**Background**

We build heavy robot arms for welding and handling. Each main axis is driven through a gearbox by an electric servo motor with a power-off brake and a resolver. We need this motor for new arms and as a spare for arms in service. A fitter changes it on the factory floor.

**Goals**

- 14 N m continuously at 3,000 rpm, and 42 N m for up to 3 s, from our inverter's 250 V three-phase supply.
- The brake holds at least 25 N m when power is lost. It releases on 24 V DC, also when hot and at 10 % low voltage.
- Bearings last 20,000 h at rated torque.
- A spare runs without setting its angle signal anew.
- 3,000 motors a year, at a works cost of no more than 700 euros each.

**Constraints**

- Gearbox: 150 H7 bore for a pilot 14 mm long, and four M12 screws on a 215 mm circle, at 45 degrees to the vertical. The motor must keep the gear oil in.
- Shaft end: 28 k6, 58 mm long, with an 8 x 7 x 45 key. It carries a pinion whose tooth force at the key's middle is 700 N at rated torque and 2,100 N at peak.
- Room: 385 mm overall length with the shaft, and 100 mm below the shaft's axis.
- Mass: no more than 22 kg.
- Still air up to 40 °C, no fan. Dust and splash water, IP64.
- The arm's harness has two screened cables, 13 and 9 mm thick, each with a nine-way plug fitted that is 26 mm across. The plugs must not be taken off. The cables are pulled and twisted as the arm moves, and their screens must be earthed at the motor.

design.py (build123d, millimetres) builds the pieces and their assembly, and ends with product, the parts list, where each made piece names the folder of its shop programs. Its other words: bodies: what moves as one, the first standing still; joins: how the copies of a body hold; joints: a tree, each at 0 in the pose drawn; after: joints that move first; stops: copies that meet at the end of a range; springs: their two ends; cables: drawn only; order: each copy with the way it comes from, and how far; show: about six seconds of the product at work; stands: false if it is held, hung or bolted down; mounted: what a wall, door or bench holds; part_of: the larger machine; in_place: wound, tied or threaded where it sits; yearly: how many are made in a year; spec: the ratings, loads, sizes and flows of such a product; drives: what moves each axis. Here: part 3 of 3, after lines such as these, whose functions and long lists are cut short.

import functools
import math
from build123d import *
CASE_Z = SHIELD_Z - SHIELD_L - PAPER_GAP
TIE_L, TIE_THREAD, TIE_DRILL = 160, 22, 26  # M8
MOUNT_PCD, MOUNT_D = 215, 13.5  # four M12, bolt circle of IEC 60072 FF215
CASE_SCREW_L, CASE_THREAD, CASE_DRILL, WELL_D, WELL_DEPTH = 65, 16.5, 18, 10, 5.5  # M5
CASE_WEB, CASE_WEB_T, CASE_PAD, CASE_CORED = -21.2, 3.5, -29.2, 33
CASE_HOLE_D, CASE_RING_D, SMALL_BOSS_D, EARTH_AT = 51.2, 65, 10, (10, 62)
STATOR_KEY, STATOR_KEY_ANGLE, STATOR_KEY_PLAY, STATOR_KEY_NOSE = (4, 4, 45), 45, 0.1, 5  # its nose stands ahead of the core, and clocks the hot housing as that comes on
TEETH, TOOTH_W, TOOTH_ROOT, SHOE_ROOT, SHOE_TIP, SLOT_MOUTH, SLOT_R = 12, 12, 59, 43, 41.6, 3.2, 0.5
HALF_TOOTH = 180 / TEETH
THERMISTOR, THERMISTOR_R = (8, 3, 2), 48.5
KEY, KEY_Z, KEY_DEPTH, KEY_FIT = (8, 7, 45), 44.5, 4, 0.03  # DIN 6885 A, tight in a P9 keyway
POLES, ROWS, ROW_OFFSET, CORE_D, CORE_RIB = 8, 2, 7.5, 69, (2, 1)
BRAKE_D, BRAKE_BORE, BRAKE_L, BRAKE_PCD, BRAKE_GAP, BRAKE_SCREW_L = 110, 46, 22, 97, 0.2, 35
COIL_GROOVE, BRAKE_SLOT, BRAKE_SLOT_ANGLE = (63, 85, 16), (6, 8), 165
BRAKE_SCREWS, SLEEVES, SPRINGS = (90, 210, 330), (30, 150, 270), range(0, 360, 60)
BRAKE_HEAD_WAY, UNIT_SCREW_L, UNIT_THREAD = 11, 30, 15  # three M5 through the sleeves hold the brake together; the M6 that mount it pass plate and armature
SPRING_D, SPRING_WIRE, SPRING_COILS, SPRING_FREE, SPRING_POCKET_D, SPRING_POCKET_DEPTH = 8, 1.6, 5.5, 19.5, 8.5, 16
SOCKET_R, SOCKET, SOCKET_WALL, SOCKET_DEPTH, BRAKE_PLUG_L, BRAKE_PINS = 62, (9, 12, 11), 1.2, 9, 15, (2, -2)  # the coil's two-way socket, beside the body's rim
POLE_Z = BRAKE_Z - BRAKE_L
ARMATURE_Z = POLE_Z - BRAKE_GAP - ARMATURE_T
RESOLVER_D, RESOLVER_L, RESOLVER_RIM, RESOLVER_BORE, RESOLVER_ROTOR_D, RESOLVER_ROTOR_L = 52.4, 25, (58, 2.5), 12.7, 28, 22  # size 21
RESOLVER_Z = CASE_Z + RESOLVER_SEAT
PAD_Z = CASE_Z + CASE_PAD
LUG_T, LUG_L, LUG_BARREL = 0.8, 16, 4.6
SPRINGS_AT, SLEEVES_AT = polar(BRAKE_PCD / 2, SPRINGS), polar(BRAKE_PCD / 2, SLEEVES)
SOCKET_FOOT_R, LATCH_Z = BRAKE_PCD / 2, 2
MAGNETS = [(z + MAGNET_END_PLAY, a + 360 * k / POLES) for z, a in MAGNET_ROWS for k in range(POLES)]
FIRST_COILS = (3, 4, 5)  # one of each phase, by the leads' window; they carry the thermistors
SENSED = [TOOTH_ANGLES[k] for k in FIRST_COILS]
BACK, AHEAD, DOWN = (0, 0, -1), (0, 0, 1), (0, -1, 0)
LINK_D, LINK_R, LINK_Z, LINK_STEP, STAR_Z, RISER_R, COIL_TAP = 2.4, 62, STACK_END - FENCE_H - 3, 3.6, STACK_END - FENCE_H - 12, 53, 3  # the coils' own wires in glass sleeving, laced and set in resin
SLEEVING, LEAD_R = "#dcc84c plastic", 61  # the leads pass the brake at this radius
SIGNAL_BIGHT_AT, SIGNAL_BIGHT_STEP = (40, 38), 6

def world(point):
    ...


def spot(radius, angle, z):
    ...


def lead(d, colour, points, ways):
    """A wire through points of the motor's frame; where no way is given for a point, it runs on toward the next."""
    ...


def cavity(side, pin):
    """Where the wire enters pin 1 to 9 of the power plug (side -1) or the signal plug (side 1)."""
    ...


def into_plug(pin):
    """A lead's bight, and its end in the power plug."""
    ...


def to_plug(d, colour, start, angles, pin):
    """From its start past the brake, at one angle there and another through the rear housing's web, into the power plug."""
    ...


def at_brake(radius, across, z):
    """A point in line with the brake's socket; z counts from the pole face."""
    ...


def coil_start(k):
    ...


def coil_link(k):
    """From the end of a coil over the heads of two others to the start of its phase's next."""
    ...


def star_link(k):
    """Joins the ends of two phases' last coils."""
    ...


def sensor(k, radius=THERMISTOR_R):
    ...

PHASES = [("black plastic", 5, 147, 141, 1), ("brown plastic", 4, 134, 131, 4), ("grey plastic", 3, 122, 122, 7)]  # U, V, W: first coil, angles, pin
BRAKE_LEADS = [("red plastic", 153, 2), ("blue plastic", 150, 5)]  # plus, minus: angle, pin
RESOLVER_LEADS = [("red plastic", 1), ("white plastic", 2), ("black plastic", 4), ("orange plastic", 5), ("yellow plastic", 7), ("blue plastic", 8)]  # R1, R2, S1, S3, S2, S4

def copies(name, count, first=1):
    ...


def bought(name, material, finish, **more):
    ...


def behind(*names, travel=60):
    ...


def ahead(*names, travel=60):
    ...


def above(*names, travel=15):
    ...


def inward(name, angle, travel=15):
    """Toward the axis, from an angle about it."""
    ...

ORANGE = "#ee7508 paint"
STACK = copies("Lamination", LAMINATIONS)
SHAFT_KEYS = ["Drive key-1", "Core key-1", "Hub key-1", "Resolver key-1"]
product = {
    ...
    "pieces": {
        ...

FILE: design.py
        "Brake socket": bought("2-way socket, pitch 4, 5 A, for 150 C", "PPSU", "black plastic", grams=2),
        "Brake plug": bought("2-way plug with latch, pitch 4, 5 A, for 150 C", "PPSU", "black plastic", grams=2),
        "Earth lug": bought("ring terminal M4 for 2.5 mm2, DIN 46234", "copper", "tin"),
        "Hollow dowel": bought("ground dowel bush 8 x 6.5 x 10", "steel C45", "blackened steel"),
        "Rim clamp": bought("wide washer ISO 7093 M4", "steel", "zinc steel"),
        "Cover lock washer": bought("serrated lock washer DIN 6798 A M6", "spring steel", ORANGE),
        "Gland lock washer": bought("serrated lock washer DIN 6798 A M4", "spring steel", "zinc steel"),
        "Earth lock washer": bought("serrated lock washer DIN 6798 A M4", "spring steel", "zinc steel"),
        "Rating label": bought("self-adhesive polyester label 45 x 31", "PET", "#dcdee0 plastic"),
        "Stator label": bought("self-adhesive polyester label 24 x 36", "PET", ORANGE),
        # Screws without a lock washer carry a patch of thread locker, which is not drawn
        "Tie bolt": {"bought": f"ISO4762 M8x{TIE_L}", "finish": ORANGE},
        "Housing screw": {"bought": f"ISO4762 M5x{CASE_SCREW_L}"},
        "Brake screw": {"bought": f"ISO4762 M6x{BRAKE_SCREW_L}"},
        "Brake plate screw": {"bought": f"ISO4762 M5x{UNIT_SCREW_L}"},
        "Gland clamp screw": {"bought": "ISO4762 M4x12"},
        "Plate screw": {"bought": "ISO4762 M5x12"},
        "Cover screw": {"bought": "ISO7045 M6x20", "finish": ORANGE},
        "Top cover screw": {"bought": "ISO7380 M6x16", "finish": ORANGE},
        "Gland screw": {"bought": "ISO7045 M4x8"},
        "Clamp screw": {"bought": "ISO7045 M4x8"},
        "Bracket screw": {"bought": "ISO7045 M4x8"},
        "Earth screw": {"bought": "ISO7045 M4x8"},
        "Resolver nut": {"bought": "ISO10511 M12x1"},
    },
    "bodies": {
        "frame": ["Front shield-1"],
        "rotor": ["Shaft-1", *SHAFT_KEYS, *copies("Rotor core", ROWS), *copies("Magnet", ROWS * POLES), *copies("Balance ring", 2), "Rotor band-1",
                  "Front bearing inner ring-1", "Rear bearing inner ring-1", "Front circlip-1", "Rear circlip-1", "Hub circlip-1", "Brake hub-1", "Friction disc-1",
                  "Resolver rotor-1", "Resolver nut-1"],
        "armature": ["Brake armature-1"],
    },
    "joins": [
        *[[a, b, "glue"] for a, b in zip(STACK, STACK[1:])],  # bonding varnish, baked under pressure
        *[[name, "Stator housing-1", "press"] for name in STACK],  # shrunk in
        ["Stator key-1", "Stator housing-1", "glue"],  # the key is bonded into the core first, and the same compound fills the housing's keyway; only this bond is listed
        ["End insulator-1", STACK[0], "glue"], ["End insulator-2", STACK[-1], "glue"],  # by the impregnating resin, as are wedges and thermistors
        *[[f"Slot wedge-{k + 1}", f"Coil-{k + 1}", "glue"] for k in range(TEETH)],
        *[[name, end, "tie"] for name in copies("Coil", TEETH) for end in copies("End insulator", 2)],  # wound round tooth and saddles
        *[[name, f"Coil-{k + 1}", "glue"] for name, k in zip(copies("Thermistor", 3), FIRST_COILS)],
        *[[name, "Shaft-1", "press"] for name in (*copies("Rotor core", ROWS), *copies("Balance ring", 2), "Front bearing inner ring-1", "Rear bearing inner ring-1", *SHAFT_KEYS)],
        *[[f"Magnet-{k + 1}", f"Rotor core-{k // POLES + 1}", "glue"] for k in range(ROWS * POLES)],
        *[["Rotor band-1", name, "glue"] for name in copies("Balance ring", 2)],  # its epoxy also fills the gaps between the magnets and bonds to them
        ["Shaft seal-1", "Front shield-1", "press"],
        ["Front bush-1", "Front shield-1", "press"], ["Rear bush-1", "Rear shield-1", "press"],
        ["Brake coil-1", "Brake body-1", "glue"], ["Brake socket-1", "Brake body-1", "glue"], ["Brake plug-1", "Brake socket-1", "snap"],
        *[[name, "Brake body-1", "press"] for name in copies("Brake sleeve", 3)],
        ["Hollow dowel-1", "Rear shield-1", "press"],
        ["Power plug-1", "Plug bracket-1", "snap"], ["Signal plug-1", "Plug bracket-2", "snap"],
        ["Rating label-1", "Rear shield-1", "glue"], ["Stator label-1", "Stator housing-1", "glue"],
    ],
    "joints": [
        # The coil pulls the armature across its air gap, and is no drive; the disc, which floats 0.1 on its spline, turns with the rotor
        {"name": "brake", "type": "slide", "on": "frame", "moves": "armature", "at": world((0, 0, ARMATURE_Z)), "axis": [1, 0, 0], "range": [0, BRAKE_GAP]},
        {"name": "shaft", "type": "hinge", "on": "frame", "moves": "rotor", "at": world((0, 0, 0)), "axis": [1, 0, 0], "after": {"brake": BRAKE_GAP}},
    ],
    "stops": [
        {"joint": "brake", "at": 0, "between": ["Brake armature-1", "Friction disc-1"]},
        {"joint": "brake", "at": BRAKE_GAP, "between": ["Brake armature-1", "Brake body-1"]},
    ],
    "springs": [{"copy": f"Brake spring-{k + 1}", "from": ["frame", world((*xy, POLE_Z + SPRING_POCKET_DEPTH))], "to": ["armature", world((*xy, POLE_Z - BRAKE_GAP))]}
                for k, xy in enumerate(SPRINGS_AT)],
    "drives": [
        # 0.98 N m/A, 0.17 ohm and 1.6 mH a phase, cold; at 3000 rpm it gives 178 V. With hot magnets 14 N m takes 17.5 A and 180 V there, and 42 N m takes 55 A and 250 V
        {"joint": "shaft", "by": ["Coil-1", "Magnet-1"], "rated": 14, "peak": 42, "speed": 18000, "brake": True},
    ],
    # Rails, all from the controller's cabinet through the arm's harness:
    #   motor: inverter with short-circuit trip and an I2t limit, 3 x 250 V, 17.5 A, 55 A for 3 s; power plug pins 1, 4, 7 (U, V, W), 2.5 mm2 for 180 C; earth on pin 8.
    #     A pin warms by 12 K at 17.5 A, to 115 C in the hot motor. Both cables' screens are earthed through their grommets and the gland cover
    #   brake: 24 V DC, 1.25 A, fused, switched off by the stop circuit across a varistor; power plug pins 2 (plus) and 5 (minus), 0.5 mm2, to the brake's own plug and socket
    #   resolver: 7 V at 10 kHz, 50 mA, from the arm's measuring board; signal plug pins 1, 2 (excitation), 4, 5 (cosine), 7, 8 (sine)
    #   thermistors: three in series, 2.5 V from the drive's temperature input, doubly insulated; power plug pins 3 and 6
    "cables": [
        *[to_plug(2.8, colour, coil_start(k), angles, pin) for colour, k, *angles, pin in PHASES],
        *[coil_link(k) for k in range(3, TEETH)],
        *[star_link(k) for k in (0, 1)],
        lead(2.8, "#9ab820 plastic", [(EARTH_AT[0] - LUG_L, EARTH_AT[1], PAD_Z - LUG_BARREL / 2), *into_plug(8)], {0: (-1, 0, 0), -1: DOWN}),
        *[lead(1.5, colour, [at_brake(r, across * 0.7, BRAKE_SLOT[1] - 3) for r in (COIL_GROOVE[1] / 2 - 0.2, SOCKET_FOOT_R)], {}) for (colour, *_), across in zip(BRAKE_LEADS, BRAKE_PINS)],
        *[lead(1.5, colour, [at_brake(SOCKET_R - 0.5, across, SOCKET_DEPTH - BRAKE_PLUG_L), spot(LEAD_R, angle, CASE_Z + CASE_WEB), *into_plug(pin)], {0: BACK, 1: BACK, -1: DOWN})
          for (colour, angle, pin), across in zip(BRAKE_LEADS, BRAKE_PINS)],
        *[to_plug(1.2, "white plastic", sensor(k), angles, pin) for k, angles, pin in ((0, (127, 127), 3), (2, (152, 146), 6))],
        *[lead(1.2, "white plastic", [sensor(k, THERMISTOR_R - 3), spot(THERMISTOR_R - 3, SENSED[k] + HALF_TOOTH, LINK_Z), sensor(k + 1, THERMISTOR_R - 3)], {}) for k in (0, 1)],
        *[lead(1, colour, [spot(RESOLVER_D / 2, 52 + 8 * (k % 2), RESOLVER_Z - 15 - 3 * (k // 2)),
                           (SIGNAL_BIGHT_AT[0], SIGNAL_BIGHT_AT[1] + SIGNAL_BIGHT_STEP * (k % 2), cavity(1, pin)[2]), cavity(1, pin)],
               {0: spot(1, 52 + 8 * (k % 2), 0), -1: DOWN}) for k, (colour, pin) in enumerate(RESOLVER_LEADS)],
    ],
    "order": [  # it is built standing on its flange; the stator comes with its power plug, earth lug and brake plug on its leads, and these pass the window in each web
        {"put": ["Front shield-1"]},
        behind("Front bush-1"),
        behind("Front bearing inner ring-1", "Front bearing outer ring-1"),
        behind("Bearing plate-1"),
        behind(*copies("Plate screw", 4)),
        {"group": "rotor", "steps": [
            {"put": ["Shaft-1"]},
            behind("Balance ring-1", travel=230),
            above("Core key-1", "Resolver key-1"),
            behind("Rotor core-1", travel=230),
            behind("Rotor core-2", travel=185),
            behind("Balance ring-2", travel=140),
            *[inward(name, a) for name, (_, a) in zip(copies("Magnet", len(MAGNETS)), MAGNETS)],  # once cores and rings are home
            {"put": ["Rotor band-1"], "in_place": "wound"},
            behind("Rear bearing inner ring-1", "Rear bearing outer ring-1", travel=125),
            behind("Rear circlip-1", travel=110),
            above("Hub key-1"),
        ]},
        behind("@rotor", travel=130),  # pressed in while a sleeve carries the bearing's inner ring
        ahead("Front circlip-1", travel=85),
        {"group": "stator", "steps": [
            {"put": STACK[:1]},
            *[behind(name, travel=5) for name in STACK[1:]],
            behind(*copies("Slot liner", TEETH), travel=105),
            ahead("End insulator-1", travel=20),
            behind("End insulator-2", travel=20),
            {"put": copies("Coil", TEETH), "in_place": "wound"},
            behind(*copies("Slot wedge", TEETH), travel=115),
            behind(*copies("Thermistor", 3), travel=10),
            inward("Stator key-1", STATOR_KEY_ANGLE),
            ahead("Stator housing-1", travel=120),
            ahead("Body O-ring-1", travel=20),
            behind("Body O-ring-2", travel=20),
            above("Stator label-1"),
        ]},
        behind("@stator", travel=240),
        behind("Wave spring-1", travel=110),
        {"group": "shield", "steps": [{"put": ["Rear shield-1"]}, ahead("Rear bush-1", travel=40), behind("Shield grommet-1", "Hollow dowel-1", travel=45)]},
        behind("@shield", travel=140),
        behind(*copies("Tie bolt", 4), travel=180),
        behind("Brake hub-1", travel=75),
        behind("Hub circlip-1"),
        {"group": "brake", "steps": [  # closed with its disc centred on a mandrel; gap, release and torque are tried before it goes in
            {"put": ["Brake body-1"]},
            behind("Brake coil-1", "Brake socket-1", travel=20),
            behind(*copies("Brake sleeve", 3), *copies("Brake spring", len(SPRINGS)), travel=25),
            behind("Brake armature-1", travel=25),
            behind("Friction disc-1", travel=20),
            behind("Brake plate-1", travel=15),
            behind(*copies("Brake plate screw", 3), travel=40),
        ]},
        behind("@brake", travel=100),
        behind(*copies("Brake screw", 3), "Brake plug-1", travel=110),
        behind("Housing gasket-1", travel=70),
        {"group": "rear housing", "steps": [{"put": ["Rear housing-1"]}, behind("Housing grommet-1", travel=45)]},
        behind("@rear housing", travel=80),
        behind(*copies("Housing screw", 4), travel=80),
        behind("Resolver stator-1", "Resolver rotor-1", travel=50),
        behind("Resolver nut-1", travel=20),
        behind(*copies("Rim clamp", 3), "Earth lug-1", *copies("Plug bracket", 2), travel=40),
        behind("Earth lock washer-1", travel=40),

        # Before the clamps are tightened: the brake is opened, direct current from U to V holds the rotor, and the resolver's stator is turned until its sine is zero
        behind(*copies("Clamp screw", 3), "Earth screw-1", *copies("Bracket screw", 4), travel=45),
        {"put": ["Power plug-1", "Signal plug-1"], "path": [[0, 0, -18], [-50, 0, 0]]},
        behind("Cover gasket-1", travel=20),
        behind("Cover-1", travel=25),
        behind(*copies("Cover lock washer", 4), travel=20),
        behind("Top cover screw-1", *copies("Cover screw", 3), travel=35),
        behind("Gland gasket-1", travel=15),
        # On the arm, the harness's plugs go through gasket and cover and are mated, the cover slides home along the cables, and the gland is closed round these last
        {"group": "gland", "steps": [
            {"put": ["Gland cover-2"]},
            above("Cable grommet-1", "Signal grommet-1"),
            above("Gland cover-1"),  # with non-setting flange sealant on the split faces, from each grommet to the next and out to the rim
            above("Gland clamp screw-1", travel=30),
            inward("Gland clamp screw-2", -90, travel=30),
        ]},
        behind("@gland", travel=25),
        behind(*copies("Gland lock washer", 2), travel=15),
        behind(*copies("Gland screw", 2), travel=20),
        ahead("Shaft seal-1", travel=80),
        ahead("Pilot O-ring-1", travel=80),
        above("Drive key-1", "Rating label-1"),
    ],
    "show": [
        {"move": {"brake": BRAKE_GAP}, "seconds": 0.5},
        {"move": {"shaft": 1080}, "seconds": 2.5},
        {"move": {"shaft": -270}, "seconds": 2},
        {"move": {"shaft": 0}, "seconds": 0.8},
        {"move": {"brake": 0}, "seconds": 0.4},
    ],
    "spec": {
        "grams": 18020,
        "size": [350, 230, 220],
        "volts": 250,
        "watts": 4400,
        "ip": 64,
        "mates": [["Front shield-1", f"PCD {MOUNT_PCD}"]],
        "loads": [{"joint": "shaft", "newton_metres": 42}, {"on": "Shaft-1", "newtons": 2100, "way": [0, 0, -1], "at": world((0, 0, KEY_Z))}],  # peak torque, and a pinion's tooth force at it
    },
}
